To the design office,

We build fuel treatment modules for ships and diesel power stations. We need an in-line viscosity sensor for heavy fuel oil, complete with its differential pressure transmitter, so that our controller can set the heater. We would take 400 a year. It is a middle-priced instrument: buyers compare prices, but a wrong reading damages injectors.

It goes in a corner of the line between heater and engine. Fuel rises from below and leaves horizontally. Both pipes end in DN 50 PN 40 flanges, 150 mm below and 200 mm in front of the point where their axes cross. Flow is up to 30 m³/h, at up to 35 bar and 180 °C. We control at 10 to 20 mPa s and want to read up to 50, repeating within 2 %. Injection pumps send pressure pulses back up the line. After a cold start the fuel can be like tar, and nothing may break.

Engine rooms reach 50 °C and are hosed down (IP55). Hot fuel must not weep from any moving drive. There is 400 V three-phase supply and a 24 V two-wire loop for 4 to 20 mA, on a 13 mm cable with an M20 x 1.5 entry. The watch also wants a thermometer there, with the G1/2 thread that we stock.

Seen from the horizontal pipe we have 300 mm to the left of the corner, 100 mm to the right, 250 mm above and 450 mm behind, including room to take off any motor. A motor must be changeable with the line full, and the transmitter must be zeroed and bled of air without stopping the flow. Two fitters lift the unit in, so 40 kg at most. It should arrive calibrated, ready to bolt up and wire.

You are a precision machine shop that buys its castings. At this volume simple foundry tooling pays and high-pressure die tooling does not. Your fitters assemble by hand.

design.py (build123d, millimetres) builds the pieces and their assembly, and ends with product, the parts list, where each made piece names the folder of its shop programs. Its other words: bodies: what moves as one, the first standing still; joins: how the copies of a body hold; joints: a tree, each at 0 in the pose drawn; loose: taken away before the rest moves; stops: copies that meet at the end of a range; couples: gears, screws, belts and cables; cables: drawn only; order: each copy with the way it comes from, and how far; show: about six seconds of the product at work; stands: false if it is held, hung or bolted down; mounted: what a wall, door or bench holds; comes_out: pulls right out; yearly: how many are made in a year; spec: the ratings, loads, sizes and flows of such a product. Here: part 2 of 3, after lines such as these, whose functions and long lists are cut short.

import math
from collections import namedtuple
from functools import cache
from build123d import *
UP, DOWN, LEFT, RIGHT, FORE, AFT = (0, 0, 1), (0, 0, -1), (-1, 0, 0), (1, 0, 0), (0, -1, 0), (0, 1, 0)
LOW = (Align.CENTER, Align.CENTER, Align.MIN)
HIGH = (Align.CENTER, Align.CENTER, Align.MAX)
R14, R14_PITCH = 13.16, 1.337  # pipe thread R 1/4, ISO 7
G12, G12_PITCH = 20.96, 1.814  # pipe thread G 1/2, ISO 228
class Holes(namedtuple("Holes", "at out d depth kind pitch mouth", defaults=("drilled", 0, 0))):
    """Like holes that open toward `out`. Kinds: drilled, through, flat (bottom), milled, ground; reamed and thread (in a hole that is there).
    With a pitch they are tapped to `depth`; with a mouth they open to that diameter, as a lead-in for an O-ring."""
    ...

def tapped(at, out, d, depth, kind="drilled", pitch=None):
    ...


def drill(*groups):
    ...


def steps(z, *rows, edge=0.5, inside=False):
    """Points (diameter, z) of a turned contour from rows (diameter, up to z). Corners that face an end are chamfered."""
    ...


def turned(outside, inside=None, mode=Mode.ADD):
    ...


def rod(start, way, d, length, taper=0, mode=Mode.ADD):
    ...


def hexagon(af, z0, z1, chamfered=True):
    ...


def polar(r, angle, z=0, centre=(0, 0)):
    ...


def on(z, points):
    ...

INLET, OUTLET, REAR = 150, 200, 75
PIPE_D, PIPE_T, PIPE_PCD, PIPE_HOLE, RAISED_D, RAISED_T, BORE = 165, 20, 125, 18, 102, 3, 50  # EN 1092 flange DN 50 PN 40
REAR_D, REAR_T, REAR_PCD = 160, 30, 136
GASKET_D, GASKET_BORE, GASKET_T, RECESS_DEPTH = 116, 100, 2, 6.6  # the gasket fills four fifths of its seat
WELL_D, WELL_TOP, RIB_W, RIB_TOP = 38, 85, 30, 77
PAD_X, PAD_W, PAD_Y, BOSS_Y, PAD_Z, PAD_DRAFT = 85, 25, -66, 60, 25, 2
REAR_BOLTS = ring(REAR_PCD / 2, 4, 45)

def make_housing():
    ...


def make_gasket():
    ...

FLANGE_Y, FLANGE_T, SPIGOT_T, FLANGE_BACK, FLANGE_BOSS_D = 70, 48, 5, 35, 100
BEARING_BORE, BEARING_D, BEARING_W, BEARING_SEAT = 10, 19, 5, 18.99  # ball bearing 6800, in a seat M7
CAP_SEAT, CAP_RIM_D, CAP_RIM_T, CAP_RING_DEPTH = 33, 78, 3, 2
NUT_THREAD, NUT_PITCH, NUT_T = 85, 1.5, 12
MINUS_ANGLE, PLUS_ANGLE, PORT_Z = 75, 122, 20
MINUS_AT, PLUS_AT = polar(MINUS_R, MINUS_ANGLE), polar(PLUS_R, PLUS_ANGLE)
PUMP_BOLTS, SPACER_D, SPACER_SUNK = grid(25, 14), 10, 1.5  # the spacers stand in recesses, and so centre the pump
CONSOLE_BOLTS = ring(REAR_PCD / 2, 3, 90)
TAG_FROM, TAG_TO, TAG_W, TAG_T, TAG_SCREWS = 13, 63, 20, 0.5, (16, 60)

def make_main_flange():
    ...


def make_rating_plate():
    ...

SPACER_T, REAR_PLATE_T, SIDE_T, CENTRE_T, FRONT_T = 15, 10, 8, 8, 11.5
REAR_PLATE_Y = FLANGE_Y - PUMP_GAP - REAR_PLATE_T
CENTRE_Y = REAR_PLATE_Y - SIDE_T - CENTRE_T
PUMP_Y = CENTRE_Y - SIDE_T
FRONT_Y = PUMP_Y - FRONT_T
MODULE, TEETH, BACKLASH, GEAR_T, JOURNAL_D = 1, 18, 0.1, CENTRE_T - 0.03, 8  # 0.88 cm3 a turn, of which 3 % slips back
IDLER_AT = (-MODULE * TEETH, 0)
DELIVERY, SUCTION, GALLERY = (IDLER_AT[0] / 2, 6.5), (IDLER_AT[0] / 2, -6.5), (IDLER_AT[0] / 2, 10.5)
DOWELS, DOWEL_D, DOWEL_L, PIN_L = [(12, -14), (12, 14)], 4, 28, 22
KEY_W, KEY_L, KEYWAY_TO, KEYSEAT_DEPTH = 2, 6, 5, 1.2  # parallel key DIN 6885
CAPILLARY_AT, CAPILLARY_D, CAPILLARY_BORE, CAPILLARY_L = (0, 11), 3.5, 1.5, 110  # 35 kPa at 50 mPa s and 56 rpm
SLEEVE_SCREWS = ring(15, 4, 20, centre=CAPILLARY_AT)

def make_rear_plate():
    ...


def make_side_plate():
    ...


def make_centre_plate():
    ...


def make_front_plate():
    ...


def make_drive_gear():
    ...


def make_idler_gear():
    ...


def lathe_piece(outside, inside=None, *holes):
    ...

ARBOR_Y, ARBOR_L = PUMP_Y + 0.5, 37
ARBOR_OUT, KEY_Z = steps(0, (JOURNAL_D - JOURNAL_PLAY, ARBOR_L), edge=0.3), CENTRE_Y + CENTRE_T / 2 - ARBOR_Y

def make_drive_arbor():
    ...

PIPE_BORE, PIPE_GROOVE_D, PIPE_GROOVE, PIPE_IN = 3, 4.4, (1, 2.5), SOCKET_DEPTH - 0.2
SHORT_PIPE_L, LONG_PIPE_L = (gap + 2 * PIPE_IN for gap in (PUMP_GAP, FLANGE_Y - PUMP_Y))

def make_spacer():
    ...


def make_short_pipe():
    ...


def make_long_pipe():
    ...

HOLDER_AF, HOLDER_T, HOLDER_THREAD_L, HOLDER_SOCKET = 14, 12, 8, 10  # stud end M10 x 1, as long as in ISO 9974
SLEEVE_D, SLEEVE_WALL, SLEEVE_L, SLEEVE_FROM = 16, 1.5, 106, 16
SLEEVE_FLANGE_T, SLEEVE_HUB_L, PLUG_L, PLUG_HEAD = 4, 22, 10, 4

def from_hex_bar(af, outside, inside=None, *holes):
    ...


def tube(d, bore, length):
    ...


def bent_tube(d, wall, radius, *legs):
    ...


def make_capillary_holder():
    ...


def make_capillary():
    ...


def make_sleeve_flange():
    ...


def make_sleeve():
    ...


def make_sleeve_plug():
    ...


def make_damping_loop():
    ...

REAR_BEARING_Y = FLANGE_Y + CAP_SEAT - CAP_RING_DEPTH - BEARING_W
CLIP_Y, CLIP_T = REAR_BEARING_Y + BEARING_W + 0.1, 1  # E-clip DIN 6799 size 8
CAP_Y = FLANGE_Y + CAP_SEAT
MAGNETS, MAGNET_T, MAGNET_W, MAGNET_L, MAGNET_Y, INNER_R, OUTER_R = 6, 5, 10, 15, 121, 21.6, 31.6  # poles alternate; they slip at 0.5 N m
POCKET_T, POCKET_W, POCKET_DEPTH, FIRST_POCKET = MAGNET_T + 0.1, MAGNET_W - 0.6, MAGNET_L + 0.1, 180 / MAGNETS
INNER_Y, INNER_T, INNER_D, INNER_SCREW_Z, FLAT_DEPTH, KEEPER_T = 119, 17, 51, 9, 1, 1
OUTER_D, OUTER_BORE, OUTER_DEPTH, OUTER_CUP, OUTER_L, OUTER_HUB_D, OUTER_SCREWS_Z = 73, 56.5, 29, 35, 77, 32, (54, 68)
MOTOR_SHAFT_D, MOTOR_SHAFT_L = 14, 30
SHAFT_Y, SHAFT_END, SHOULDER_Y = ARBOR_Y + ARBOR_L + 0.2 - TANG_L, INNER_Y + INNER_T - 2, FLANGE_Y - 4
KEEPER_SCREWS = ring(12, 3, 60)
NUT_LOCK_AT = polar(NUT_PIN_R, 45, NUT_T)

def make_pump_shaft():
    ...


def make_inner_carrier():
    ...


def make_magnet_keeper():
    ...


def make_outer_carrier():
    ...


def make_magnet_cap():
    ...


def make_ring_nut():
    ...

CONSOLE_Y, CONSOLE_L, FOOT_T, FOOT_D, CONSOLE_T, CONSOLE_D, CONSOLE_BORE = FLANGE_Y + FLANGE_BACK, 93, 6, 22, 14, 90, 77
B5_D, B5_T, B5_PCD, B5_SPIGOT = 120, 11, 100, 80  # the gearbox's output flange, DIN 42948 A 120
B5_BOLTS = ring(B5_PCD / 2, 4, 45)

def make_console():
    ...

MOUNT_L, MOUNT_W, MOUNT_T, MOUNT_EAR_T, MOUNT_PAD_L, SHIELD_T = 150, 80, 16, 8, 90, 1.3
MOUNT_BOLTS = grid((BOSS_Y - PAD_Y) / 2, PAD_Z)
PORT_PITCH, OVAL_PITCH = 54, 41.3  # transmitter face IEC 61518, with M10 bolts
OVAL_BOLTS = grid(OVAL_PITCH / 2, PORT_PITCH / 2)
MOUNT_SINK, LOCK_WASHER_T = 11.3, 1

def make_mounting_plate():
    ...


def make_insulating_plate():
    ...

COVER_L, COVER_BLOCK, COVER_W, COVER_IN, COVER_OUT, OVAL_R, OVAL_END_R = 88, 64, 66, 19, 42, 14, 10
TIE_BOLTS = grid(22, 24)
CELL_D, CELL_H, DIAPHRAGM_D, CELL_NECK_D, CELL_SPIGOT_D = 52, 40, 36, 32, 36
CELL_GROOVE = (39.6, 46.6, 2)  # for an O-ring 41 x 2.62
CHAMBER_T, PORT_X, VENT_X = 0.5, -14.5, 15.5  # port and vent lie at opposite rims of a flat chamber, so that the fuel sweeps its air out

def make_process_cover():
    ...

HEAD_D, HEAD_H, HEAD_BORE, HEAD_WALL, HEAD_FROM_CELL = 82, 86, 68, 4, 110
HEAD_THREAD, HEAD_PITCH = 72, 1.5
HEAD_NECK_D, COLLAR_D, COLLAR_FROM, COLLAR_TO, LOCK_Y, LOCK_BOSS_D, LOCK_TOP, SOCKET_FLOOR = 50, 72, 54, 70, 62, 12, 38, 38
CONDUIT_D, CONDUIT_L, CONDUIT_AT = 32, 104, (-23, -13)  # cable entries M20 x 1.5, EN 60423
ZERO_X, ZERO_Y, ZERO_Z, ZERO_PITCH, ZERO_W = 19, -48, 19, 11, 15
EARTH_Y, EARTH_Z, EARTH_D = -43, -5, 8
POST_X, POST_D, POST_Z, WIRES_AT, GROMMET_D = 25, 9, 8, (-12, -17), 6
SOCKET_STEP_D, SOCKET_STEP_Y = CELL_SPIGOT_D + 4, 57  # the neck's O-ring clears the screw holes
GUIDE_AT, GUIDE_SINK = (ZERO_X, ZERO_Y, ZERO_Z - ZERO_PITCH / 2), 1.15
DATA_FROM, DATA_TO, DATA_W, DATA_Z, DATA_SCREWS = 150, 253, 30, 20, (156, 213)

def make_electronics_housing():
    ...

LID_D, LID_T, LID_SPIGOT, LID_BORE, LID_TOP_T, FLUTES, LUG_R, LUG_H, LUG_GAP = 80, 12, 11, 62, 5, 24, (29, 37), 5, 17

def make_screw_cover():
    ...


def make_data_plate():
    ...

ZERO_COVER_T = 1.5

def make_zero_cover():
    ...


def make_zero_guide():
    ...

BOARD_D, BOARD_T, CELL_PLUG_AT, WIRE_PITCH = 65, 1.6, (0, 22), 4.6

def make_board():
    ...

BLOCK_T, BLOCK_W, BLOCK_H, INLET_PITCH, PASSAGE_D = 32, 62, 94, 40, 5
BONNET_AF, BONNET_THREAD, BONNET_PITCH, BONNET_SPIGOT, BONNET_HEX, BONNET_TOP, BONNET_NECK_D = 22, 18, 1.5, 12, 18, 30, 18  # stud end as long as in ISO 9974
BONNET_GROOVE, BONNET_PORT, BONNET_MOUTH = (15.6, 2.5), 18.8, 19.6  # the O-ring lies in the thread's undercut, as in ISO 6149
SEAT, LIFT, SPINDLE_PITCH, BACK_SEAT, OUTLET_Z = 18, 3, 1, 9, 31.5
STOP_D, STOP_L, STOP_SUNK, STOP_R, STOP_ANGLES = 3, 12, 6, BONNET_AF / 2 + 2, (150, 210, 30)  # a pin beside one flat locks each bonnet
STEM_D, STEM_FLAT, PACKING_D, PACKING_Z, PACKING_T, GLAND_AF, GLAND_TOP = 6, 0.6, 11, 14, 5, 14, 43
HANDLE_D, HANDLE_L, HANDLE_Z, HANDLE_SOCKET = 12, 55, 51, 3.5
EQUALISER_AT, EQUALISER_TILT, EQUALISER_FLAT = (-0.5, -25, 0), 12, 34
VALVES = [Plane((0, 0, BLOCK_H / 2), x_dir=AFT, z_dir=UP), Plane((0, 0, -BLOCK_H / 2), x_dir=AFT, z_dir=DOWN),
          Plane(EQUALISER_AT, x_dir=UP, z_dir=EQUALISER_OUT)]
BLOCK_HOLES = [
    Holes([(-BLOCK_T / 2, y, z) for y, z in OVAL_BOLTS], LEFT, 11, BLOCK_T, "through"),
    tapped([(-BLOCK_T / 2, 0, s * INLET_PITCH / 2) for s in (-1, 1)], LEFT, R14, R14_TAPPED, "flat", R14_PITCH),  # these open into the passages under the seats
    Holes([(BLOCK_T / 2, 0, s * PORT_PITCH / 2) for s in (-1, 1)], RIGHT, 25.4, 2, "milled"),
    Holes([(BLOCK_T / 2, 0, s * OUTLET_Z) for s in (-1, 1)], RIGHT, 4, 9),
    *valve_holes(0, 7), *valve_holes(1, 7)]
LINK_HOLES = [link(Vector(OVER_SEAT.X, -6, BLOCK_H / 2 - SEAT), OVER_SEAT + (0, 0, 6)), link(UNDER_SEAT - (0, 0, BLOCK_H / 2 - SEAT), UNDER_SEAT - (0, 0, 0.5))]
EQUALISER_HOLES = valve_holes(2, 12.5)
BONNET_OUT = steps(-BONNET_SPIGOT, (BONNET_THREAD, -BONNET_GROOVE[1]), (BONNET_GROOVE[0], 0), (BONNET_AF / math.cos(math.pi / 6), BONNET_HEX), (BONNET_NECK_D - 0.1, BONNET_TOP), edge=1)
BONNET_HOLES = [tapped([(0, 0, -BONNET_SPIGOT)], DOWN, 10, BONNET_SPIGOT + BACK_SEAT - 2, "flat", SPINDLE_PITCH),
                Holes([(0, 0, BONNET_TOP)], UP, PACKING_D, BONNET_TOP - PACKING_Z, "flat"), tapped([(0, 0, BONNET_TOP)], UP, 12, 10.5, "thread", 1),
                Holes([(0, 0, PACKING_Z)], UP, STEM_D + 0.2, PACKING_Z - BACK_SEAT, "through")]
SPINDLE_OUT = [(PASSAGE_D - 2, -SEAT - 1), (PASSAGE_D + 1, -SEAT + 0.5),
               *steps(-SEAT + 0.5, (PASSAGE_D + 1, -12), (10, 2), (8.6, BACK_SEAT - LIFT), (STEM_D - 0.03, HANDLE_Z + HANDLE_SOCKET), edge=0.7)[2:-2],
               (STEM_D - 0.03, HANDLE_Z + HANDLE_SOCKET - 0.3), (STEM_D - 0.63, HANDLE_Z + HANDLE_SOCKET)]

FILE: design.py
GLAND_OUT = steps(PACKING_Z + PACKING_T, (PACKING_D - 0.3, 22), (12, 36), (10.4, 38), (GLAND_AF / math.cos(math.pi / 6), GLAND_TOP), edge=0.7)
GLAND_IN = steps(PACKING_Z + PACKING_T, (STEM_D + 0.2, GLAND_TOP), edge=0)
PACKING_OUT, PACKING_IN = steps(0, (PACKING_D, PACKING_T), edge=0.2), steps(0, (STEM_D, PACKING_T), edge=0)

COLLAR_OUT, COLLAR_IN = steps(0, (21, BONNET_TOP - BONNET_HEX - 0.2), edge=0.3), steps(0, (BONNET_NECK_D, BONNET_TOP - BONNET_HEX - 0.2), edge=0.3, inside=True)
HANDLE_OUT = steps(-HANDLE_L / 2, (HANDLE_D, HANDLE_L / 2), edge=0.8)
HANDLE_END_HOLES = [Holes([(0, 0, s * HANDLE_L / 2)], (0, 0, s), 5.5, 14, "flat") for s in (-1, 1)]
HANDLE_SET_HOLES = [tapped([(0, 0, HANDLE_L / 2 - 14)], UP, 5, HANDLE_L / 2 - 15, "through")]
HANDLE_HOLES = [Holes([(HANDLE_D / 2, 0, 0)], RIGHT, STEM_D, HANDLE_D / 2 + HANDLE_SOCKET, "flat")]


def make_manifold():
    with BuildPart() as block:
        Box(BLOCK_T, BLOCK_W, BLOCK_H)
        with Locations(VALVES[2]):
            Box(EQUALISER_FLAT, 2 * BLOCK_T, BLOCK_T, align=LOW, mode=Mode.SUBTRACT)
        drill(*BLOCK_HOLES, *LINK_HOLES, *EQUALISER_HOLES)
    return block.part


def make_bonnet():
    return from_hex_bar(BONNET_AF, BONNET_OUT, None, *BONNET_HOLES)


def make_spindle():
    with BuildPart() as spindle:
        turned(SPINDLE_OUT)
        with Locations((STEM_D / 2, 0, HANDLE_Z + 2)):
            Box(2 * STEM_FLAT, STEM_D, 10, mode=Mode.SUBTRACT)
    return spindle.part


def make_gland():
    return from_hex_bar(GLAND_AF, GLAND_OUT, GLAND_IN)


def make_packing():
    return lathe_piece(PACKING_OUT, PACKING_IN)


def make_collar():
    return lathe_piece(COLLAR_OUT, COLLAR_IN)


def make_handle():
    return lathe_piece(HANDLE_OUT, None, *HANDLE_END_HOLES, *HANDLE_HOLES, *HANDLE_SET_HOLES)


# ---- Where the transmitter, manifold and sensing tubes lie

MOUNT_X = -PAD_X - SHIELD_T
CELL = Vector(MOUNT_X - MOUNT_T - COVER_L / 2, (PAD_Y + BOSS_Y) / 2, INLET)
HEAD = CELL + Vector(0, -HEAD_FROM_CELL, 0)
BLOCK = CELL + Vector(-(COVER_L + BLOCK_T) / 2, 0, 0)
ADAPTER_L, ADAPTER_IN, ELBOW_STEM, ELBOW_IN, ELBOW_STOP = 27, 10, 25, 8, 12
TUBE_D, TUBE_WALL, TUBE_R, TUBE_Y, TUBE_SKEW = 10, 1, 22, 173, 26
SENSOR_ELBOWS = [Vector(-x, FLANGE_Y + PORT_Z, INLET + z) for x, z, _ in (polar(REAR_D / 2 + ELBOW_STEM - ELBOW_IN, a) for a in (MINUS_ANGLE, PLUS_ANGLE))]
BLOCK_ELBOWS = [BLOCK + Vector(ADAPTER_IN + ELBOW_IN - BLOCK_T / 2 - ADAPTER_L - ELBOW_STEM, 0, s * INLET_PITCH / 2) for s in (1, -1)]
TUBE_SPANS = [Vector(b.X - a.X, 0, b.Z - a.Z) for a, b in zip(SENSOR_ELBOWS, BLOCK_ELBOWS)]
TUBE_LEGS = [(TUBE_Y - a.Y - ELBOW_STOP, span.length, TUBE_Y - b.Y - ELBOW_STOP, TUBE_SKEW) for a, b, span in zip(SENSOR_ELBOWS, BLOCK_ELBOWS, TUBE_SPANS)]


def make_minus_tube():
    return bent_tube(TUBE_D, TUBE_WALL, TUBE_R, *TUBE_LEGS[0])


def make_plus_tube():
    return bent_tube(TUBE_D, TUBE_WALL, TUBE_R, *TUBE_LEGS[1])


# ---- Bought parts

MOTOR_FACE, MOTOR_X, MOTOR_Y, MOTOR_TOP, MOTOR_FLANGE_T = CONSOLE_Y + CONSOLE_L, 25, 260, 218, 8
FRAME_FROM, FRAME_TO, FRAME_W, COWL_W, MOTOR_PLATE_Z = 80, 157, 102, 106, 120
THERMOMETER_H, THERMOMETER_TURN = 131, -48


def fan_cowl():
    top = MOTOR_TOP - FRAME_TO
    with BuildPart() as cowl:
        with BuildSketch():
            RectangleRounded(COWL_W, COWL_W, 36)
        extrude(amount=top - 3)
        fillet(cowl.edges().group_by(Axis.Z)[-1], 5)
        rod((0, 0, top - 3), UP, 95, 3, 40)
        for a in (-72, 72, 198):
            rod(polar(50, a, 8), polar(1, a), 6, 8.5)
        with Locations([p * Pos(0, 0, top) for p in GridLocations(8, 8, 11, 11).local_locations if p.position.length < 39]):
            Box(5.5, 5.5, 8, mode=Mode.SUBTRACT)
    return cowl.part


def terminal_box():
    """The box, its slanted cover with three screws, and its gland. It stands out along -x."""
    with BuildPart() as box:
        for outline in ([(0, -35), (0, 35), (-32, 36), (-47, -36)], [(-32.6, 36), (-62, 33), (-59, -36), (-47.6, -36)]):
            with BuildSketch(Plane.XZ, mode=Mode.PRIVATE) as side:
                Polygon(*outline, align=None)
            shell = Solid.extrude(Plane.XZ.offset(-32) * side.sketch_local.face(), (0, -64, 0))
            add(shell.fillet(2.5, shell.edges()))
        with Locations((-40, 0, 0)):
            Box(30, 58, 64)
        rod((-43, 0, 35), RIGHT, 13, 25)
        rod((-45.5, 0, 37), RIGHT, 6.5, 3)
        for y in (-27, 27):
            rod((-64, y, -31), RIGHT, 12, 8, mode=Mode.SUBTRACT)
            rod((-58.5, y, -30.5), RIGHT, 7, 3)
        rod((-24, 0, -33), DOWN, 27, 18)
        add(Pos(-24, 0, 0) * hexagon(24, -59, -50.5))
        rod((-24, 0, -58), DOWN, 20, 7)
    return box.part


def make_geared_motor():
    """Its origin is on the main axis, abreast of the motor's own axis."""
    face = MOTOR_FACE - MOTOR_Y
    with BuildPart() as motor:
        turned(steps(face - 3, (B5_SPIGOT - 0.05, face), (B5_D, face + MOTOR_FLANGE_T), (68, -28), (86, 28), (46, 48), edge=1))
        drill(Holes(on(face, B5_BOLTS), DOWN, 7, MOTOR_FLANGE_T, "through"), Holes([(0, 0, face - 3)], DOWN, 60, 4, "flat"), Holes([(0, 0, face - 3)], DOWN, 17.1, 30, "flat"))
    with BuildPart() as frame:
        turned(steps(-36, (40, 50), (90, 58), (84, FRAME_TO), edge=1))
        with BuildSketch(Plane.XY.offset(FRAME_FROM)):  # cooling fins
            for turn in (0, 90):
                with Locations(Rot(0, 0, turn)), GridLocations(9.5, 0, 7, 1):
                    Rectangle(2.5, FRAME_W)
            with PolarLocations(50, 4, 45):
                Rectangle(26, 20)
            RectangleRounded(FRAME_W - 0.2, FRAME_W - 0.2, 34, mode=Mode.INTERSECT)
        extrude(amount=FRAME_TO - FRAME_FROM)
        with Locations((0, 6 - FRAME_W / 2, MOTOR_PLATE_Z)):
            Box(36, 12, 54)
        add([Pos(-41, 0, 108) * terminal_box(), Pos(0, 0, FRAME_TO) * fan_cowl()])
    return Rot(-90, 0, 0) * motor.part + Pos(MOTOR_X, 0, 0) * frame.part


def make_motor_shaft():
    with BuildPart() as shaft:
        turned(steps(-MOTOR_SHAFT_L, (MOTOR_SHAFT_D, 0), (17, 26)))  # its shoulder is flush with the flange's face
        with Locations((MOTOR_SHAFT_D / 2, 0, -1)):
            Box(2 * FLAT_DEPTH, MOTOR_SHAFT_D, 40, align=HIGH, mode=Mode.SUBTRACT)
    return shaft.part


def make_motor_plate():
    with BuildPart() as plate:
        Box(30, 50, 0.6, align=LOW)
        with GridLocations(0, 44, 1, 2):
            Cylinder(1.8, 1.6, align=LOW)
    return plate.part


def make_thermometer():
    with BuildPart() as case:
        turned(steps(-52, (10, -15), (G12, -3), (18, 0), (28, 2), (24, 5), (20, 24)))
        add(hexagon(27, 5, 19))
        with BuildSketch(Plane.XY.offset(23)):
            Polygon((-15, -9), (-6, -12), (6, -12), (15, -9), (15, 4), (6, 11), (-6, 11), (-15, 4), align=None)
        extrude(amount=THERMOMETER_H - 23)
        with BuildSketch(Plane.XY.offset(41)):  # the two scales meet in a V behind the glass
            Polygon((-14, -13), (14, -13), (14, -8.5), (3.5, -1), (-3.5, -1), (-14, -8.5), align=None)
        extrude(amount=THERMOMETER_H - 41 - 17, mode=Mode.SUBTRACT)
        with Locations([Location((s * 5.5, -2.6, 46 + 3 * k), (0, 0, -s * 35.5)) for s in (-1, 1) for k in range(21)]):
            Box(3.5, 1, 0.5, mode=Mode.SUBTRACT)
    return case.part


def make_thermometer_glass():
    with BuildPart() as glass:
        rod((0, -3.5, 41), UP, 5, THERMOMETER_H - 41 - 17)
    return glass.part


PEG_D, PEG_L, PEG_RIB = PIPE_HOLE - 1, 15, 1


def make_flange_cap():
    """Each hollow peg grips its bolt hole by two ribs along the bolt circle, and is free across it."""
    with BuildPart() as cap:
        turned([(PIPE_D - 3, -2.5), (PIPE_D, -2.5), (PIPE_D, 1.5), (PIPE_D - 3, 3), (104, 3), (98, 1.5), (36, 1.5), (32, 2.2), (3, 2.2), (3, 3), (0, 3)], [(PIPE_D - 3, 0), (0, 0)])
        with BuildSketch():
            with PolarLocations(PIPE_PCD / 2, 4, 45):
                Circle(PEG_D / 2)
                SlotOverall(PIPE_HOLE, PEG_RIB, rotation=90)
                Circle(PEG_D / 2 - 1.5, mode=Mode.SUBTRACT)
        extrude(amount=-PEG_L)
    return cap.part


UNION_THREAD, UNION_END, UNION_NUT = 16, 24, (17, 31)  # cutting-ring union 10 L, ISO 8434-1


def make_elbow():
    """The threaded stem points to -z, and the tube leaves along +x."""
    with BuildPart() as elbow:
        Sphere(7.5)
        rod((0, 0, 0), DOWN, 15, ELBOW_STEM - 11)
        rod((0, 0, 0), DOWN, R14, ELBOW_STEM)
        rod((0, 0, 0), RIGHT, 15, UNION_END)
        rod((UNION_END, 0, 0), LEFT, UNION_THREAD, 9)
        rod((0, 0, 2), DOWN, 7, ELBOW_STEM + 2, mode=Mode.SUBTRACT)
        rod((0, 0, 0), RIGHT, 6.5, UNION_END, mode=Mode.SUBTRACT)
        rod((ELBOW_STOP, 0, 0), RIGHT, TUBE_D, UNION_END, mode=Mode.SUBTRACT)
    return elbow.part


def make_union_nut():
    with BuildPart() as nut:
        add(hexagon(19, *UNION_NUT))
        turned(steps(UNION_NUT[0], (UNION_THREAD, UNION_END), (TUBE_D, UNION_NUT[1]), edge=0), mode=Mode.SUBTRACT)
    return nut.part


def make_adapter():
    with BuildPart() as adapter:
        turned(steps(0, (R14, ADAPTER_L - 1)))
        add(hexagon(19, ADAPTER_L - 12, ADAPTER_L))
        drill(Holes([(0, 0, ADAPTER_L)], UP, R14, 10, "flat"), Holes([(0, 0, ADAPTER_L)], UP, 7, ADAPTER_L, "through"))
    return adapter.part


VENT_IN, VENT_SEAT, VENT_BORE, VENT_TOP = 10, 2, 2.5, 28


def make_vent_seat():
    with BuildPart() as seat:
        turned(steps(-VENT_IN, (R14, 5)))
        add(hexagon(14, 4, 14))
        drill(Holes([(0, 0, 14)], UP, 6, 14 - VENT_SEAT, "flat"), Holes([(0, 0, VENT_SEAT)], UP, VENT_BORE, VENT_SEAT + VENT_IN, "through"))
    return seat.part


def make_vent_screw():
    """Its cone shuts the seat; a turn lets the air out through its bore and hose nipple."""
    with BuildPart() as screw:
        turned([(VENT_BORE - 1, VENT_SEAT - 0.5), (VENT_BORE + 1.5, VENT_SEAT + 0.75), *steps(VENT_SEAT + 0.75, (VENT_BORE + 1.5, 7), (6, 19), (4, 25.5), (5, VENT_TOP))[2:]])
        add(hexagon(8, 18.5, 23))
        rod((0, 0, VENT_TOP), DOWN, 2.2, VENT_TOP - 4, mode=Mode.SUBTRACT)
        rod((-3, 0, 5.2), RIGHT, 1.8, 6, mode=Mode.SUBTRACT)
    return screw.part


CELL_RING_Y, LEAD_ROOM = SOCKET_STEP_Y - 7 - HEAD_FROM_CELL, 8


def make_measuring_cell():
    lock, end = HEAD_FROM_CELL - LOCK_Y, HEAD_FROM_CELL - SOCKET_FLOOR - LEAD_ROOM
    neck = Rot(90, 0, 0) * lathe_piece(steps(0, (CELL_NECK_D, 36), (SOCKET_STEP_D - 0.05, HEAD_FROM_CELL - SOCKET_STEP_Y), (CELL_SPIGOT_D - 0.05, -CELL_RING_Y - 1.4),
                                             (32.8, -CELL_RING_Y + 1.4), (CELL_SPIGOT_D - 0.05, end)))
    with BuildPart() as cell:
        Cylinder(CELL_D / 2, CELL_H)
        add(neck)
        drill(*(Holes([(0, 0, s * CELL_H / 2)], (0, 0, s), DIAPHRAGM_D, 0.5, "flat") for s in (-1, 1)))
        # the neck screws enter these two seats, so the head cannot turn on the lead
        drill(*(Holes([(0, -lock, s * SOCKET_STEP_D / 2)], (0, 0, s), 6.2, (SOCKET_STEP_D - CELL_NECK_D) / 2, "flat") for s in (-1, 1)))
    return cell.part


TERMINAL_PITCH = 9.5


def make_terminal_block():
    with BuildPart() as block:
        with BuildSketch():
            SlotOverall(2 * POST_X + 10, 14)
            with GridLocations(2 * POST_X, 0, 2, 1):
                Circle(1.7, mode=Mode.SUBTRACT)
        extrude(amount=3)
        Box(40, 14, 14, align=LOW)
        with Locations((0, 0, 9)), GridLocations(TERMINAL_PITCH, 0, 4, 1):
            Box(8, 14, 5, align=LOW, mode=Mode.SUBTRACT)
            Cylinder(3.2, 2.5, align=LOW)
    return block.part


def make_cable_gland():
    with BuildPart() as gland:
        turned(steps(-10, (20, 0), (26, 2), (23, 13), (19, 15)))
        add(hexagon(21, 14.5, 19.5))
        drill(Holes([(0, 0, 19.5)], UP, 14, 10, "flat"), Holes([(0, 0, -10)], DOWN, 14, 17, "flat"))
    return gland.part


def make_grommet():
    return lathe_piece(steps(-9, (GROMMET_D + 0.3, 0), (9, 0.8), edge=0.2), steps(-9, (4, 0.8), edge=0))


def make_blind_plug():
    return lathe_piece([(19, -10), (20, -9.5), (20, 0), (33, 0), (33, 5), (24, 9)], None, Holes([(0, 0, 9)], UP, 10, 5, "flat"))


@cache
def make_socket_screw(d, length):
    head, key = {4: (7, 3), 10: (16, 8), 12: (18, 10)}[d]
    with BuildPart() as screw:
        turned(steps(-length, (d, 0), (head, d), edge=d / 12))
        add(hexagon(key, 0.45 * d, d, False), mode=Mode.SUBTRACT)
    return screw.part


@cache
def make_hex_screw(d, length):
    af, high = {6: (10, 4), 10: (16, 6.4), 12: (18, 7.5)}[d]
    with BuildPart() as screw:
        turned(steps(-length, (d, 0.5)))
        add(hexagon(af, 0, high))
    return screw.part


def make_pan_screw(length):
    with BuildPart() as screw:
        turned([(2.3, -length), (3, 0.35 - length), (3, 0), (5.6, 0), (5.6, 1.1), (3.2, 2.4)])
        with Locations((0, 0, 2.4)), PolarLocations(0, 2, angular_range=180):
            Box(2.8, 0.6, 2.4, mode=Mode.SUBTRACT)
    return screw.part


@cache
def make_set_screw(d, length):
    with BuildPart() as screw:
        turned(steps(-length, (d, 0)))
        add(hexagon(d / 2, -2, 0, False), mode=Mode.SUBTRACT)
    return screw.part


@cache
def make_nut(d, af, high):
    with BuildPart() as nut:
        add(hexagon(af, 0, high))
        Hole(d / 2)
    return nut.part


@cache
def make_o_ring(bore, cord):
    return Torus((bore + cord) / 2, cord / 2)


@cache
def make_pin(d, length):
    return lathe_piece(steps(0, (d, length), edge=d / 20))

def make_spring_pin():
    with BuildPart() as pin:
        add(tube(STOP_D, STOP_D - 1.2, STOP_L))
        Box(STOP_D, 0.3, 2 * STOP_L, align=(Align.MIN, Align.CENTER, Align.CENTER), mode=Mode.SUBTRACT)
    return pin.part


def make_e_clip():
    with BuildPart() as clip:
        add(tube(16, 8, CLIP_T))
        Box(10, 6.5, 3, align=(Align.MIN, Align.CENTER, Align.CENTER), mode=Mode.SUBTRACT)
    return clip.part


def make_key():
    with BuildPart() as key:
        with BuildSketch(Plane.YZ):
            SlotOverall(KEY_L, KEY_W, rotation=90)
        extrude(amount=KEY_W)
    return key.part


# ---- Places

FLIP = Rot(180, 0, 0)
WASHER_T = {3: 0.8, 4: 1.2, 6: 1.6, 10: 2.2, 12: 2.5}
HANDLE_TURNS, VALVE_LIFTS = (-115, 50, 25), (LIFT, LIFT, 0)  # both isolating valves are open, the equaliser is shut


def axial(y, at=(0, 0)):
    return Plane((0, y, INLET), x_dir=LEFT, z_dir=AFT).location * Pos(at[0], at[1])


def facing(point, out, x_dir=None):
    return Plane(point, x_dir=x_dir, z_dir=out).location


def radial(r, angle, z=0):
    return facing(polar(r, angle, z), polar(1, angle), UP)


def copies(name, count):
    return [f"{name}-{k + 1}" for k in range(count)]


if __name__ == "__main__":
    mount = facing((MOUNT_X, CELL.Y, INLET), LEFT, FORE)
    cell, head, block = Pos(CELL), Pos(HEAD), Pos(BLOCK)
    both = [Rot(0, 0, 0), FLIP]
    valves = [block * v.location for v in VALVES]
    spindles = [v * Pos(0, 0, lift) * Rot(0, 0, turn) for v, lift, turn in zip(valves, VALVE_LIFTS, HANDLE_TURNS)]
    handles = [s * Pos(0, 0, HANDLE_Z) * Rot(0, 90, 0) for s in spindles]

    sleeve_y = FRONT_Y - SLEEVE_FROM - SLEEVE_L
    pipes = [(FLANGE_Y + PIPE_IN - length, at, length) for at, length in ((PLUS_AT, SHORT_PIPE_L), (MINUS_AT, LONG_PIPE_L))]
    well = Pos(0, 0, INLET + WELL_TOP) * Rot(0, 0, THERMOMETER_TURN)
    zero = head * facing((ZERO_X, ZERO_Y, ZERO_Z), FORE, RIGHT)
    side_plate, spacer, process_cover, screw_cover, elbow, adapter = make_side_plate(), make_spacer(), make_process_cover(), make_screw_cover(), make_elbow(), make_adapter()
    bonnet, spindle, gland, packing, collar, handle = make_bonnet(), make_spindle(), make_gland(), make_packing(), make_collar(), make_handle()
    vents = [cell * side * Pos(VENT_X, 0, COVER_OUT) for side in both]
    vent_seat, vent_screw, stop_pin = make_vent_seat(), make_vent_screw(), make_spring_pin()
    magnet, washer_3 = Box(MAGNET_T, MAGNET_W, MAGNET_L, align=LOW), tube(6.2, 3.1, WASHER_T[3])
    screw_3x4, screw_3x6, screw_3x8 = (make_pan_screw(length) for length in (4, 6, 8))
    keeper_seats = [axial(INNER_Y + INNER_T + KEEPER_T, p) for p in KEEPER_SCREWS]
    post_seats = [head * side * Pos(s * POST_X, 0, POST_Z + t) for side, t in zip(both, (BOARD_T, 3)) for s in (-1, 1)]
    earth_seat, over_washer = head * facing((0, EARTH_Y, EARTH_Z), FORE), Pos(0, 0, WASHER_T[3])
    entries = [head * facing((s * CONDUIT_L / 2, *CONDUIT_AT), (s, 0, 0)) for s in (-1, 1)]
    bearings_y, union_nut = (FLANGE_Y, REAR_BEARING_Y), make_union_nut()
    elbows = [facing(p, p - Vector(0, p.Y, INLET), AFT) for p in SENSOR_ELBOWS] + [facing(p, LEFT, AFT) for p in BLOCK_ELBOWS]

    assembly = Compound(children=[
        Pos(0, 0, INLET) * make_housing(),  # Housing-1
        facing((0, -OUTLET, INLET), FORE, RIGHT) * make_flange_cap(),  # Flange cap-1
        well * make_thermometer(),  # Thermometer-1
        well * make_thermometer_glass(),  # Thermometer glass-1
        well * Pos(0, 0, -0.7) * make_o_ring(20.35, 1.78),  # Thermometer ring-1
        axial(REAR - RECESS_DEPTH - 0.2) * make_gasket(),  # Gasket-1
        axial(FLANGE_Y) * make_main_flange(),  # Main flange-1
        *[axial(REAR - REAR_T - WASHER_T[12], p) * tube(18, 12.2, WASHER_T[12]) for p in REAR_BOLTS],  # Flange washer
        *[axial(REAR - REAR_T - WASHER_T[12], p) * FLIP * make_socket_screw(12, 50) for p in REAR_BOLTS],  # Flange screw
        axial(FLANGE_Y + PORT_Z) * make_rating_plate(),  # Rating plate-1
        *[axial(FLANGE_Y + PORT_Z) * radial(REAR_D / 2 + TAG_T, a) * screw_3x4 for a in TAG_SCREWS],  # Plate screw
        *[axial(y) * tube(BEARING_D, 13.4, BEARING_W) for y in bearings_y],  # Bearing outer ring
        *[axial(y) * tube(12.9, BEARING_BORE, BEARING_W) for y in bearings_y],  # Bearing inner ring
        axial(SHAFT_Y) * make_pump_shaft(),  # Pump shaft-1
        axial(CLIP_Y) * make_e_clip(),  # E-clip-1
        axial(INNER_Y) * make_inner_carrier(),  # Inner carrier-1
        *[axial(MAGNET_Y) * p * magnet for r in (INNER_R, OUTER_R) for p in PolarLocations(r, MAGNETS, FIRST_POCKET)],  # Magnet
        axial(INNER_Y + INNER_T) * make_magnet_keeper(),  # Magnet keeper-1
        *[seat * washer_3 for seat in (*keeper_seats, *post_seats, earth_seat)],  # M3 washer
        *[seat * over_washer * screw_3x6 for seat in keeper_seats],  # Keeper screw
        *[axial(INNER_Y) * radial(JOURNAL_D / 2 - FLAT_DEPTH + 10 * k, 0, INNER_SCREW_Z) * make_set_screw(4, 10) for k in (1, 2)],  # Inner set screw
        axial(CAP_Y - CAP_RING_DEPTH / 2) * make_o_ring(68, 2.62),  # Cap ring-1
        axial(CAP_Y) * make_magnet_cap(),  # Magnet cap-1
        axial(CAP_Y + CAP_RIM_T) * make_ring_nut(),  # Ring nut-1
        axial(CAP_Y + CAP_RIM_T + 10, NUT_LOCK_AT) * make_set_screw(5, 10),  # Nut set screw-1
        axial(MAGNET_Y) * make_outer_carrier(),  # Outer carrier-1
        *[axial(MAGNET_Y) * radial(MOTOR_SHAFT_D / 2 - FLAT_DEPTH + 10, 0, z) * make_set_screw(6, 10) for z in OUTER_SCREWS_Z],  # Outer set screw
        axial(CONSOLE_Y) * make_console(),  # Console-1
        *[axial(CONSOLE_Y + FOOT_T + CONSOLE_T, p) * tube(21.1, 12.2, WASHER_T[12]) for p in CONSOLE_BOLTS],  # Console washer
        *[axial(CONSOLE_Y + FOOT_T + CONSOLE_T + WASHER_T[12], p) * make_hex_screw(12, 40) for p in CONSOLE_BOLTS],  # Console screw
        Pos(0, MOTOR_Y, INLET) * make_geared_motor(),  # Geared motor-1
        axial(MOTOR_FACE) * make_motor_shaft(),  # Motor shaft-1
        facing((MOTOR_X, MOTOR_Y - FRAME_W / 2, INLET + MOTOR_PLATE_Z), FORE, RIGHT) * make_motor_plate(),  # Motor plate-1
        *[axial(y, p) * tube(11.8, 6.1, WASHER_T[6]) for y, at in ((FRONT_Y - WASHER_T[6], PUMP_BOLTS), (MOTOR_FACE + MOTOR_FLANGE_T, B5_BOLTS)) for p in at],  # M6 washer
        *[axial(MOTOR_FACE + MOTOR_FLANGE_T + WASHER_T[6], p) * make_hex_screw(6, 20) for p in B5_BOLTS],  # Motor screw
        *[axial(FLANGE_Y + SPACER_SUNK - SPACER_T, p) * spacer for p in PUMP_BOLTS],  # Spacer
        axial(*pipes[0][:2]) * make_short_pipe(),  # Short pipe-1
        axial(*pipes[1][:2]) * make_long_pipe(),  # Long pipe-1
        *[axial(y + z, at) * make_o_ring(4.2, 1) for y, at, length in pipes for z in (sum(PIPE_GROOVE) / 2, length - sum(PIPE_GROOVE) / 2)],  # Pipe ring
        axial(REAR_PLATE_Y) * make_rear_plate(),  # Rear plate-1
        axial(REAR_PLATE_Y + 0.375, GALLERY) * make_o_ring(12, 1),  # Gallery ring-1
        *[place * side_plate for place in (axial(CENTRE_Y + CENTRE_T), axial(CENTRE_Y) * FLIP)],  # Side plate
        axial(CENTRE_Y) * make_centre_plate(),  # Centre plate-1
        *[axial(PUMP_Y + 1, p) * make_pin(DOWEL_D, DOWEL_L) for p in DOWELS],  # Dowel
        axial(PUMP_Y + 1, IDLER_AT) * make_pin(JOURNAL_D, PIN_L),  # Idler pin-1
        axial(ARBOR_Y) * make_drive_arbor(),  # Drive arbor-1
        axial(ARBOR_Y + KEY_Z, (JOURNAL_D / 2 - KEYSEAT_DEPTH, 0)) * make_key(),  # Key-1
        axial(CENTRE_Y + (CENTRE_T - GEAR_T) / 2) * make_drive_gear(),  # Drive gear-1
        axial(CENTRE_Y + (CENTRE_T - GEAR_T) / 2, IDLER_AT) * Rot(0, 0, 180 / TEETH) * make_idler_gear(),  # Idler gear-1
        axial(FRONT_Y) * make_front_plate(),  # Front plate-1
        *[axial(FRONT_Y - WASHER_T[6], p) * FLIP * make_hex_screw(6, 70) for p in PUMP_BOLTS],  # Pump bolt
        axial(FRONT_Y + 0.375, CAPILLARY_AT) * make_o_ring(10, 1),  # Holder ring-1
        axial(FRONT_Y, CAPILLARY_AT) * make_capillary_holder(),  # Capillary holder-1
        axial(FRONT_Y - HOLDER_T + HOLDER_SOCKET - CAPILLARY_L, CAPILLARY_AT) * make_capillary(),  # Capillary-1
        axial(FRONT_Y, CAPILLARY_AT) * make_sleeve_flange(),  # Sleeve flange-1
        axial(sleeve_y, CAPILLARY_AT) * make_sleeve(),  # Sleeve-1
        axial(sleeve_y, CAPILLARY_AT) * make_sleeve_plug(),  # Sleeve plug-1
        axial(sleeve_y + PLUG_L - PLUG_HEAD, CAPILLARY_AT) * FLIP * Rot(0, 0, 90) * make_damping_loop(),  # Damping loop-1
        *[axial(FRONT_Y - SLEEVE_FLANGE_T - WASHER_T[4], p) * tube(7, 4.1, WASHER_T[4]) for p in SLEEVE_SCREWS],  # Sleeve washer
        *[axial(FRONT_Y - SLEEVE_FLANGE_T - WASHER_T[4], p) * FLIP * make_socket_screw(4, 10) for p in SLEEVE_SCREWS],  # Sleeve screw
        mount * Pos(0, 0, -SHIELD_T) * make_insulating_plate(),  # Insulating plate-1
        mount * make_mounting_plate(),  # Mounting plate-1
        *[mount * Pos(*p, MOUNT_EAR_T) * tube(18.1, 10.2, WASHER_T[10]) for p in MOUNT_BOLTS],  # Mounting washer
        *[mount * Pos(*p, MOUNT_EAR_T + WASHER_T[10]) * make_hex_screw(10, 25) for p in MOUNT_BOLTS],  # Mounting screw
        *[mount * Pos(*p, MOUNT_SINK) * FLIP * tube(16, 10.5, LOCK_WASHER_T) for p in OVAL_BOLTS],  # Transmitter lock washer
        *[mount * Pos(*p, MOUNT_SINK - LOCK_WASHER_T) * FLIP * make_socket_screw(10, 14) for p in OVAL_BOLTS],  # Transmitter screw
        cell * make_measuring_cell(),  # Measuring cell-1
        *[cell * side * process_cover for side in both],  # Process cover
        *[cell * side * Pos(0, 0, CELL_H / 2 + CELL_GROOVE[2] / 2) * make_o_ring(41, 2.62) for side in both],  # Cell ring
        *[vent * vent_seat for vent in vents],  # Vent seat
        *[vent * vent_screw for vent in vents],  # Vent screw
        *[cell * Pos(*p, -COVER_OUT) * FLIP * make_socket_screw(10, 100) for p in TIE_BOLTS],  # Tie bolt
        *[cell * Pos(*p, COVER_OUT) * make_nut(10, 16, 8.4) for p in TIE_BOLTS],  # Tie nut
        cell * facing((0, CELL_RING_Y, 0), FORE) * make_o_ring(32, 2),  # Neck ring-1
        head * make_electronics_housing(),  # Electronics housing-1
        *[head * side * Pos(0, LOCK_Y * s, CELL_NECK_D / 2 + 20) * make_set_screw(6, 20) for side, s in zip(both, (1, -1))],  # Neck screw
        *[head * side * Pos(0, 0, HEAD_H / 2 - 0.775) * make_o_ring(72, 2) for side in both],  # Cover ring
        *[head * side * Pos(0, 0, HEAD_H / 2) * Rot(0, 0, 64) * screw_cover for side in both],  # Screw cover
        head * Pos(0, 0, POST_Z) * make_board(),  # Board-1
        head * FLIP * Pos(0, 0, POST_Z) * make_terminal_block(),  # Terminal block-1
        *[seat * over_washer * screw_3x8 for seat in post_seats],  # Post screw
        head * Pos(*WIRES_AT, HEAD_WALL / 2) * make_grommet(),  # Grommet-1
        head * Pos(0, 0, DATA_Z) * make_data_plate(),  # Data plate-1
        *[head * radial(HEAD_D / 2 + TAG_T, a, DATA_Z) * screw_3x4 for a in DATA_SCREWS],  # Plate screw
        earth_seat * over_washer * screw_3x6,  # Earth screw-1
        head * facing(GUIDE_AT, FORE) * make_zero_guide(),  # Zero guide-1
        zero * Pos(0, -ZERO_PITCH / 2, -GUIDE_SINK / 2) * make_o_ring(8, 1.5),  # Zero ring-1
        zero * make_zero_cover(),  # Zero cover-1
        zero * Pos(0, ZERO_PITCH / 2, ZERO_COVER_T) * screw_3x6,  # Zero cover screw-1
        *[entry * Pos(0, 0, -0.575) * make_o_ring(20, 1.5) for entry in entries],  # Entry ring
        entries[0] * make_cable_gland(),  # Cable gland-1
        entries[1] * make_blind_plug(),  # Blind plug-1
        block * make_manifold(),  # Manifold-1
        *[block * facing((BLOCK_T / 2 - 1, 0, s * PORT_PITCH / 2), RIGHT) * make_o_ring(20, 2.62) for s in (1, -1)],  # Port ring
        *[block * facing((-BLOCK_T / 2, y, z), LEFT) * tube(20, 10.5, 2) for y, z in OVAL_BOLTS],  # Manifold washer
        *[block * facing((-BLOCK_T / 2 - 2, y, z), LEFT) * tube(18.1, 10.2, WASHER_T[10]) for y, z in OVAL_BOLTS],  # Manifold spring washer
        *[block * facing((-BLOCK_T / 2 - 2 - WASHER_T[10], y, z), LEFT) * make_hex_screw(10, 45) for y, z in OVAL_BOLTS],  # Manifold bolt
        *[v * Pos(0, 0, -BONNET_GROOVE[1] / 2) * make_o_ring(15.2, 2) for v in valves],  # Bonnet ring
        *[v * bonnet for v in valves],  # Bonnet
        *[v * Rot(0, 0, a) * Pos(STOP_R, 0, -STOP_SUNK) * stop_pin for v, a in zip(valves, STOP_ANGLES)],  # Stop pin
        *[v * Pos(0, 0, BONNET_HEX) * collar for v in valves],  # Collar
        *[v * Pos(0, 0, PACKING_Z) * packing for v in valves],  # Packing
        *[v * gland for v in valves],  # Gland
        *[v * Pos(0, 0, BONNET_TOP) * Rot(0, 0, 30) * make_nut(12, 18, 6) for v in valves],  # Lock nut
        *[s * spindle for s in spindles],  # Spindle
        *[h * handle for h in handles],  # Handle
        *[h * Pos(0, 0, STEM_D / 2 - STEM_FLAT + 10) * make_set_screw(5, 10) for h in handles],  # Handle screw

        *[block * facing((ADAPTER_IN - BLOCK_T / 2, 0, s * INLET_PITCH / 2), LEFT, UP) * adapter for s in (1, -1)],  # Adapter
        *[e * elbow for e in elbows],  # Elbow
        *[e * Rot(0, 90, 0) * union_nut for e in elbows],  # Union nut
        facing(SENSOR_ELBOWS[0] + Vector(0, ELBOW_STOP, 0), AFT, TUBE_SPANS[0]) * make_minus_tube(),  # Minus tube-1
        facing(SENSOR_ELBOWS[1] + Vector(0, ELBOW_STOP, 0), AFT, TUBE_SPANS[1]) * make_plus_tube(),  # Plus tube-1
    ])


# ---- The product

def thread(male, d, pitch, z0, z1):
    return {"male": male, "d": d, "pitch": pitch, "from": [0, 0, z0], "to": [0, 0, z1]}


def made(name, material, finish, *threads):
    return {name: {"folder": name.lower().replace(" ", "_"), "material": material, "finish": finish, **({"threads": list(threads)} if threads else {})}}


def o_ring(size):
    return {"bought": f"ORING {size}", "material": "rubber FKM", "finish": "black rubber"}


def hard_pin(size):
    return {"bought": f"hardened dowel pin ISO 8734 {size}, 60 HRC", "material": "bearing steel 100Cr6", "finish": "steel"}


def spring_washer(size, finish):
    return {"bought": f"spring washer {size}", "material": "stainless spring steel 301" if finish == INOX else "spring steel", "finish": finish}


def fastener(size, finish):
    return {"bought": size, "material": S316 if finish == INOX else "bolt steel 23MnB4", "finish": finish}


def put(names, way=None, travel=None, **more):
    return {"put": [names] if isinstance(names, str) else names, **({"from": list(way), "travel": travel} if way else {}), **more}

def group(name, *rows):
    return {"group": name, "steps": list(rows)}


def valve_steps(k):
    out, n = tuple(VALVES[k].z_dir), k + 1
    across = tuple((VALVES[k].location * Rot(0, 0, HANDLE_TURNS[k])).x_axis.direction)
    return [group(f"valve {n}", put(f"Bonnet-{n}"), put(f"Bonnet ring-{n}", -Vector(out), 20), put(f"Spindle-{n}", -Vector(out), 75), put(f"Packing-{n}", out, 50), put(f"Collar-{n}", out, 45),
                  group(f"gland {n}", put(f"Gland-{n}"), put(f"Lock nut-{n}", -Vector(out), 20)), put(f"@gland {n}", out, 45),
                  put(f"Handle-{n}", out, 15), put(f"Handle screw-{n}", across, 30)),
            put(f"@valve {n}", out, 45), put(f"Stop pin-{n}", out, 12)]


def from_the_side(name, places, draw, first=1):
    """Screws and washers round the main axis that leave along it by `draw`, and then outward."""
    return [put(f"{name}-{first + k}", path=[[0, draw, 0], [math.copysign(110, -x), 0, 0]]) for k, (x, _, _) in enumerate(places)]


def lead(d, colour, *points):
    """A wire in the electronics housing, through points with their headings."""
    return {"d": d, "finish": f"{colour} plastic", "through": [["frame", tuple(HEAD + at), way] for at, way in points]}


def sideways(angle):
    """A radial direction of the main flange, in the product."""
    return (-math.cos(math.radians(angle)), 0, math.sin(math.radians(angle)))


GREY, STEEL, SILVER = "#7c8082 paint", "mild steel S235", "#c9cbcc paint"
S316, S303, S420, FREE = "stainless steel 316", "stainless steel 303", "stainless steel 420", "free-cutting steel 11SMnPb30"
INOX, FLAKE, BLACK_FLAKE = "stainless steel", "zinc flake steel", "black zinc flake steel"
MOTOR = "worm geared motor 400 V 90 W 56 rpm, IP55, output flange A 120, output shaft 14 x 30 with a flat"
VENT = "vent valve R1/4, stainless, 140 bar"
THERMOMETER = "V-case glass thermometer 0 to 200 C, G1/2, pocket rated for 40 bar at 180 C"
TURN, RATED_BAR, STALL_BAR = 360 * LIFT / SPINDLE_PITCH, 40, 83  # the pump can add 43 bar before the magnets slip
PORTS = [tuple((axial(FLANGE_Y + PORT_Z) * radial(REAR_D / 2, a)).position) for a in (MINUS_ANGLE, PLUS_ANGLE)]
CHAMBERS = [tuple(CELL + (PORT_X, 0, side * (CELL_H / 2 + 5))) for side in (1, -1)]
VENT_AT = {"minus vent": (CELL + (VENT_X, 0, COVER_OUT), UP), "plus vent": (CELL + (VENT_X, 0, -COVER_OUT), DOWN)}
ISOLATED = {"minus valve": -TURN, "plus valve": -TURN}
MAGNET_NAMES = copies("Magnet", 2 * MAGNETS)

product = {
    "name": "Fuel oil viscosity sensor with differential pressure transmitter",
    "yearly": 400,
    "pieces": {
        **made("Housing", "ductile iron", GREY),
        **made("Gasket", "rubber FKM", "black rubber"),
        **made("Main flange", "structural steel S355", GREY, thread(False, NUT_THREAD, NUT_PITCH, CAP_SEAT + 5, FLANGE_T)),
        **made("Rating plate", "stainless steel 304", "#2e2e30 paint"),
        **made("Console", "ductile iron", GREY),
        **made("Pump shaft", S420, "stainless steel"),
        **made("Inner carrier", S303, "stainless steel"),
        **made("Magnet keeper", "stainless steel 304", "stainless steel"),
        **made("Magnet cap", S316, "stainless steel"),
        **made("Ring nut", FREE, "blackened steel", thread(True, NUT_THREAD, NUT_PITCH, 0, NUT_T)),
        **made("Outer carrier", "aluminium 6061-T6", "aluminium"),
        **made("Spacer", S303, "stainless steel"),
        **made("Short pipe", S303, "stainless steel"),
        **made("Long pipe", S303, "stainless steel"),
        **made("Rear plate", S420, "stainless steel"),
        **made("Side plate", S420, "stainless steel"),
        **made("Centre plate", S420, "stainless steel"),
        **made("Front plate", S420, "stainless steel", {**thread(False, 10, 1, 0, 0), "from": [*CAPILLARY_AT, 0], "to": [*CAPILLARY_AT, FRONT_T]}),
        **made("Drive arbor", S420, "stainless steel"),
        **made("Drive gear", S420, "stainless steel"),
        **made("Idler gear", S420, "stainless steel"),
        **made("Capillary holder", S316, "stainless steel", thread(True, 10, 1, 2, HOLDER_THREAD_L)),
        **made("Capillary", S316, "stainless steel"),
        **made("Sleeve flange", S316, "stainless steel"),
        **made("Sleeve", S316, "stainless steel"),
        **made("Sleeve plug", S316, "stainless steel"),
        **made("Damping loop", S316, "stainless steel"),
        **made("Insulating plate", "silicone-bonded glass laminate", "#d8d6d0 plastic"),
        **made("Mounting plate", STEEL, "#66696b paint"),
        **made("Process cover", S316, "stainless steel"),
        **made("Electronics housing", "aluminium A356", SILVER, *(thread(False, HEAD_THREAD, HEAD_PITCH, s * (HEAD_H / 2 - 12), s * (HEAD_H / 2 - 1.55)) for s in (-1, 1))),
        **made("Screw cover", "aluminium A356", "#a2a5a7 paint", thread(True, HEAD_THREAD, HEAD_PITCH, -LID_SPIGOT, -3)),
        **made("Data plate", "stainless steel 304", "#4a4b4d paint"),
        **made("Zero cover", "stainless steel 304", "stainless steel"),
        **made("Zero guide", "acetal (POM)", "white plastic"),
        **made("Board", "FR4", "green"),
        **made("Manifold", S316, "stainless steel", *({**thread(False, BONNET_THREAD, BONNET_PITCH, 0, 0), "from": tuple(v.origin - v.z_dir * BONNET_GROOVE[1]), "to": tuple(v.origin - v.z_dir * (BONNET_SPIGOT + 1))} for v in VALVES)),
        **made("Bonnet", S316, "stainless steel", thread(True, BONNET_THREAD, BONNET_PITCH, -BONNET_SPIGOT, -BONNET_GROOVE[1]),
               thread(False, 10, SPINDLE_PITCH, -BONNET_SPIGOT, BACK_SEAT - 2), thread(False, 12, 1, BONNET_TOP - 10.5, BONNET_TOP)),
        **made("Spindle", S420, "chrome", thread(True, 10, SPINDLE_PITCH, -12, 2)),
        **made("Gland", S316, "stainless steel", thread(True, 12, 1, 22, 36)),
        **made("Packing", "PTFE", "white plastic"),  # drawn as it fills its box; the gland presses it and can follow it by 2 mm, and its friction keeps the spindle as set
        **made("Collar", "aluminium 6061-T6", "#55585a paint"),
        **made("Handle", S303, "stainless steel"),
        **made("Minus tube", STEEL, "#5a5c5e paint"),
        **made("Plus tube", STEEL, "#5a5c5e paint"),
        # the motor has its own supply, with the yard's fuses and overload relay and an earth terminal in its box; those leads are left off
        "Geared motor": {"bought": MOTOR, "material": "aluminium A380", "finish": "#737779 paint", "grams": 4500},
        "Motor shaft": {"bought": MOTOR, "material": "steel C45", "finish": "steel", "grams": 110},
        "Motor plate": {"bought": MOTOR, "material": "aluminium 5052-H32", "finish": "black paint", "grams": 3},
        # the thermometer's well is brass and its case aluminium
        "Thermometer": {"bought": THERMOMETER, "material": "brass C360", "finish": "aluminium", "grams": 220, "threads": [thread(True, G12, G12_PITCH, -3, -15)]},
        "Thermometer glass": {"bought": THERMOMETER, "material": "glass", "finish": "clear", "grams": 4},
        "Flange cap": {"bought": "flange protector DN 50 PN 40", "material": "LDPE", "finish": "#a4a7a9 plastic", "grams": 50},
        "Measuring cell": {"bought": "differential pressure cell 0 to 64 kPa, 140 bar static, 83 bar on one side alone, temperature-compensated 5 kOhm bridge of 10 mV/V", "material": S316, "finish": "stainless steel", "grams": 800},
        "Vent seat": {"bought": VENT, "material": S316, "finish": "stainless steel", "grams": 25, "threads": [thread(True, R14, R14_PITCH, -VENT_IN, 4), thread(False, 6, 1, 5, 14)]},
        "Vent screw": {"bought": VENT, "material": S316, "finish": "stainless steel", "grams": 5, "threads": [thread(True, 6, 1, 7, 18)]},
        "Terminal block": {"bought": "barrier terminal block, 4 ways, 30 V", "material": "PBT-GF30", "finish": "black plastic", "grams": 20},
        "Cable gland": {"bought": "cable gland M20x1.5 for 12 to 14, with blanking disc", "material": "brass C360", "finish": "chrome", "grams": 40, "threads": [thread(True, 20, 1.5, 0, -10)]},
        "Blind plug": {"bought": "blind plug M20x1.5", "material": "aluminium 6061-T6", "finish": "aluminium", "grams": 25, "threads": [thread(True, 20, 1.5, 0, -10)]},
        # the R1/4 threads of elbows, adapters and vents are tapered, and seal with PTFE tape
        "Elbow": {"bought": "cutting-ring elbow R1/4 to tube 10", "material": STEEL, "finish": "zinc steel", "grams": 42,
                  "threads": [thread(True, R14, R14_PITCH, 11 - ELBOW_STEM, -ELBOW_STEM), {**thread(True, UNION_THREAD, 1.5, 0, 0), "from": [UNION_END - 9, 0, 0], "to": [UNION_END, 0, 0]}]},
        "Union nut": {"bought": "union nut M16x1.5 with cutting ring for tube 10", "material": STEEL, "finish": "zinc steel", "grams": 18, "threads": [thread(False, UNION_THREAD, 1.5, UNION_NUT[0], UNION_END)]},
        "Adapter": {"bought": "adapter R1/4 male to Rp1/4 female", "material": STEEL, "finish": "zinc steel", "grams": 25,
                    "threads": [thread(True, R14, R14_PITCH, 0, 14), thread(False, R14, R14_PITCH, ADAPTER_L - 10, ADAPTER_L)]},
        "Magnet": {"bought": "SmCo block magnet 15 x 10 x 5, magnetised through the 5, 300 C", "material": "magnet", "finish": "nickel", "grams": 6},
        "Key": {"bought": "parallel key DIN 6885 A 2x2x6", "material": "steel C45", "finish": "steel"},
        "Bearing outer ring": {"bought": "BEARING 6800"}, "Bearing inner ring": {"bought": "BEARING 6800"},  # open, C3, stabilised for 200 C, running in the fuel
        "E-clip": {"bought": "DIN6799 8"}, "Stop pin": {"bought": "spring pin ISO 8752 3x12", "material": "stainless spring steel 301", "finish": "stainless steel"},
        "Dowel": hard_pin("4x28"), "Idler pin": hard_pin("8x22"),
        "Thermometer ring": o_ring("20.35x1.78"), "Cap ring": o_ring("68x2.62"), "Pipe ring": o_ring("4.2x1"), "Gallery ring": o_ring("12x1"), "Holder ring": o_ring("10x1"),
        "Cell ring": o_ring("41x2.62"), "Neck ring": o_ring("32x2"), "Cover ring": o_ring("72x2"), "Zero ring": o_ring("8x1.5"), "Port ring": o_ring("20x2.62"), "Bonnet ring": o_ring("15.2x2"),
        "Entry ring": o_ring("20x1.5"), "Grommet": {"bought": "sleeve grommet, bore 4, for a hole of 6", "material": "rubber EPDM", "finish": "black rubber"},
        # fasteners in the open are stainless (A4-70, with anti-seize paste), but the large ones in iron and steel are high-tensile and zinc flake coated
        "M3 washer": spring_washer("DIN 127 M3", INOX), "M6 washer": spring_washer("DIN 127 M6", INOX), "Sleeve washer": spring_washer("DIN 7980 M4", "blackened steel"),
        "Flange washer": spring_washer("DIN 7980 M12", BLACK_FLAKE), "Console washer": spring_washer("DIN 127 M12", FLAKE), "Mounting washer": spring_washer("DIN 127 M10", FLAKE),
        "Manifold washer": fastener("ISO7089 M10", INOX), "Manifold spring washer": spring_washer("DIN 127 M10", INOX),
        "Transmitter lock washer": {"bought": "serrated lock washer S 10, 16 x 10.5 x 1", "material": "stainless spring steel 301", "finish": INOX},
        "Flange screw": fastener("ISO4762 M12x50", BLACK_FLAKE), "Console screw": fastener("ISO4017 M12x40", FLAKE), "Motor screw": fastener("ISO4017 M6x20", INOX),
        "Pump bolt": {"bought": "ISO4017 M6x70", "finish": "blackened steel"}, "Sleeve screw": {"bought": "ISO4762 M4x10"}, "Mounting screw": fastener("ISO4017 M10x25", FLAKE),
        "Transmitter screw": fastener("ISO4762 M10x14", INOX), "Tie bolt": fastener("ISO4762 M10x100", INOX), "Tie nut": fastener("ISO4032 M10", INOX),
        "Manifold bolt": fastener("ISO4017 M10x45", INOX), "Lock nut": fastener("ISO4035 M12x1", INOX),  # in this pitch it is sold as DIN 439
        "Plate screw": fastener("ISO7045 M3x4", INOX), "Earth screw": fastener("ISO7045 M3x6", INOX), "Keeper screw": fastener("ISO7045 M3x6", INOX),
        "Post screw": {"bought": "ISO7045 M3x8"}, "Zero cover screw": fastener("ISO7045 M3x6", INOX),
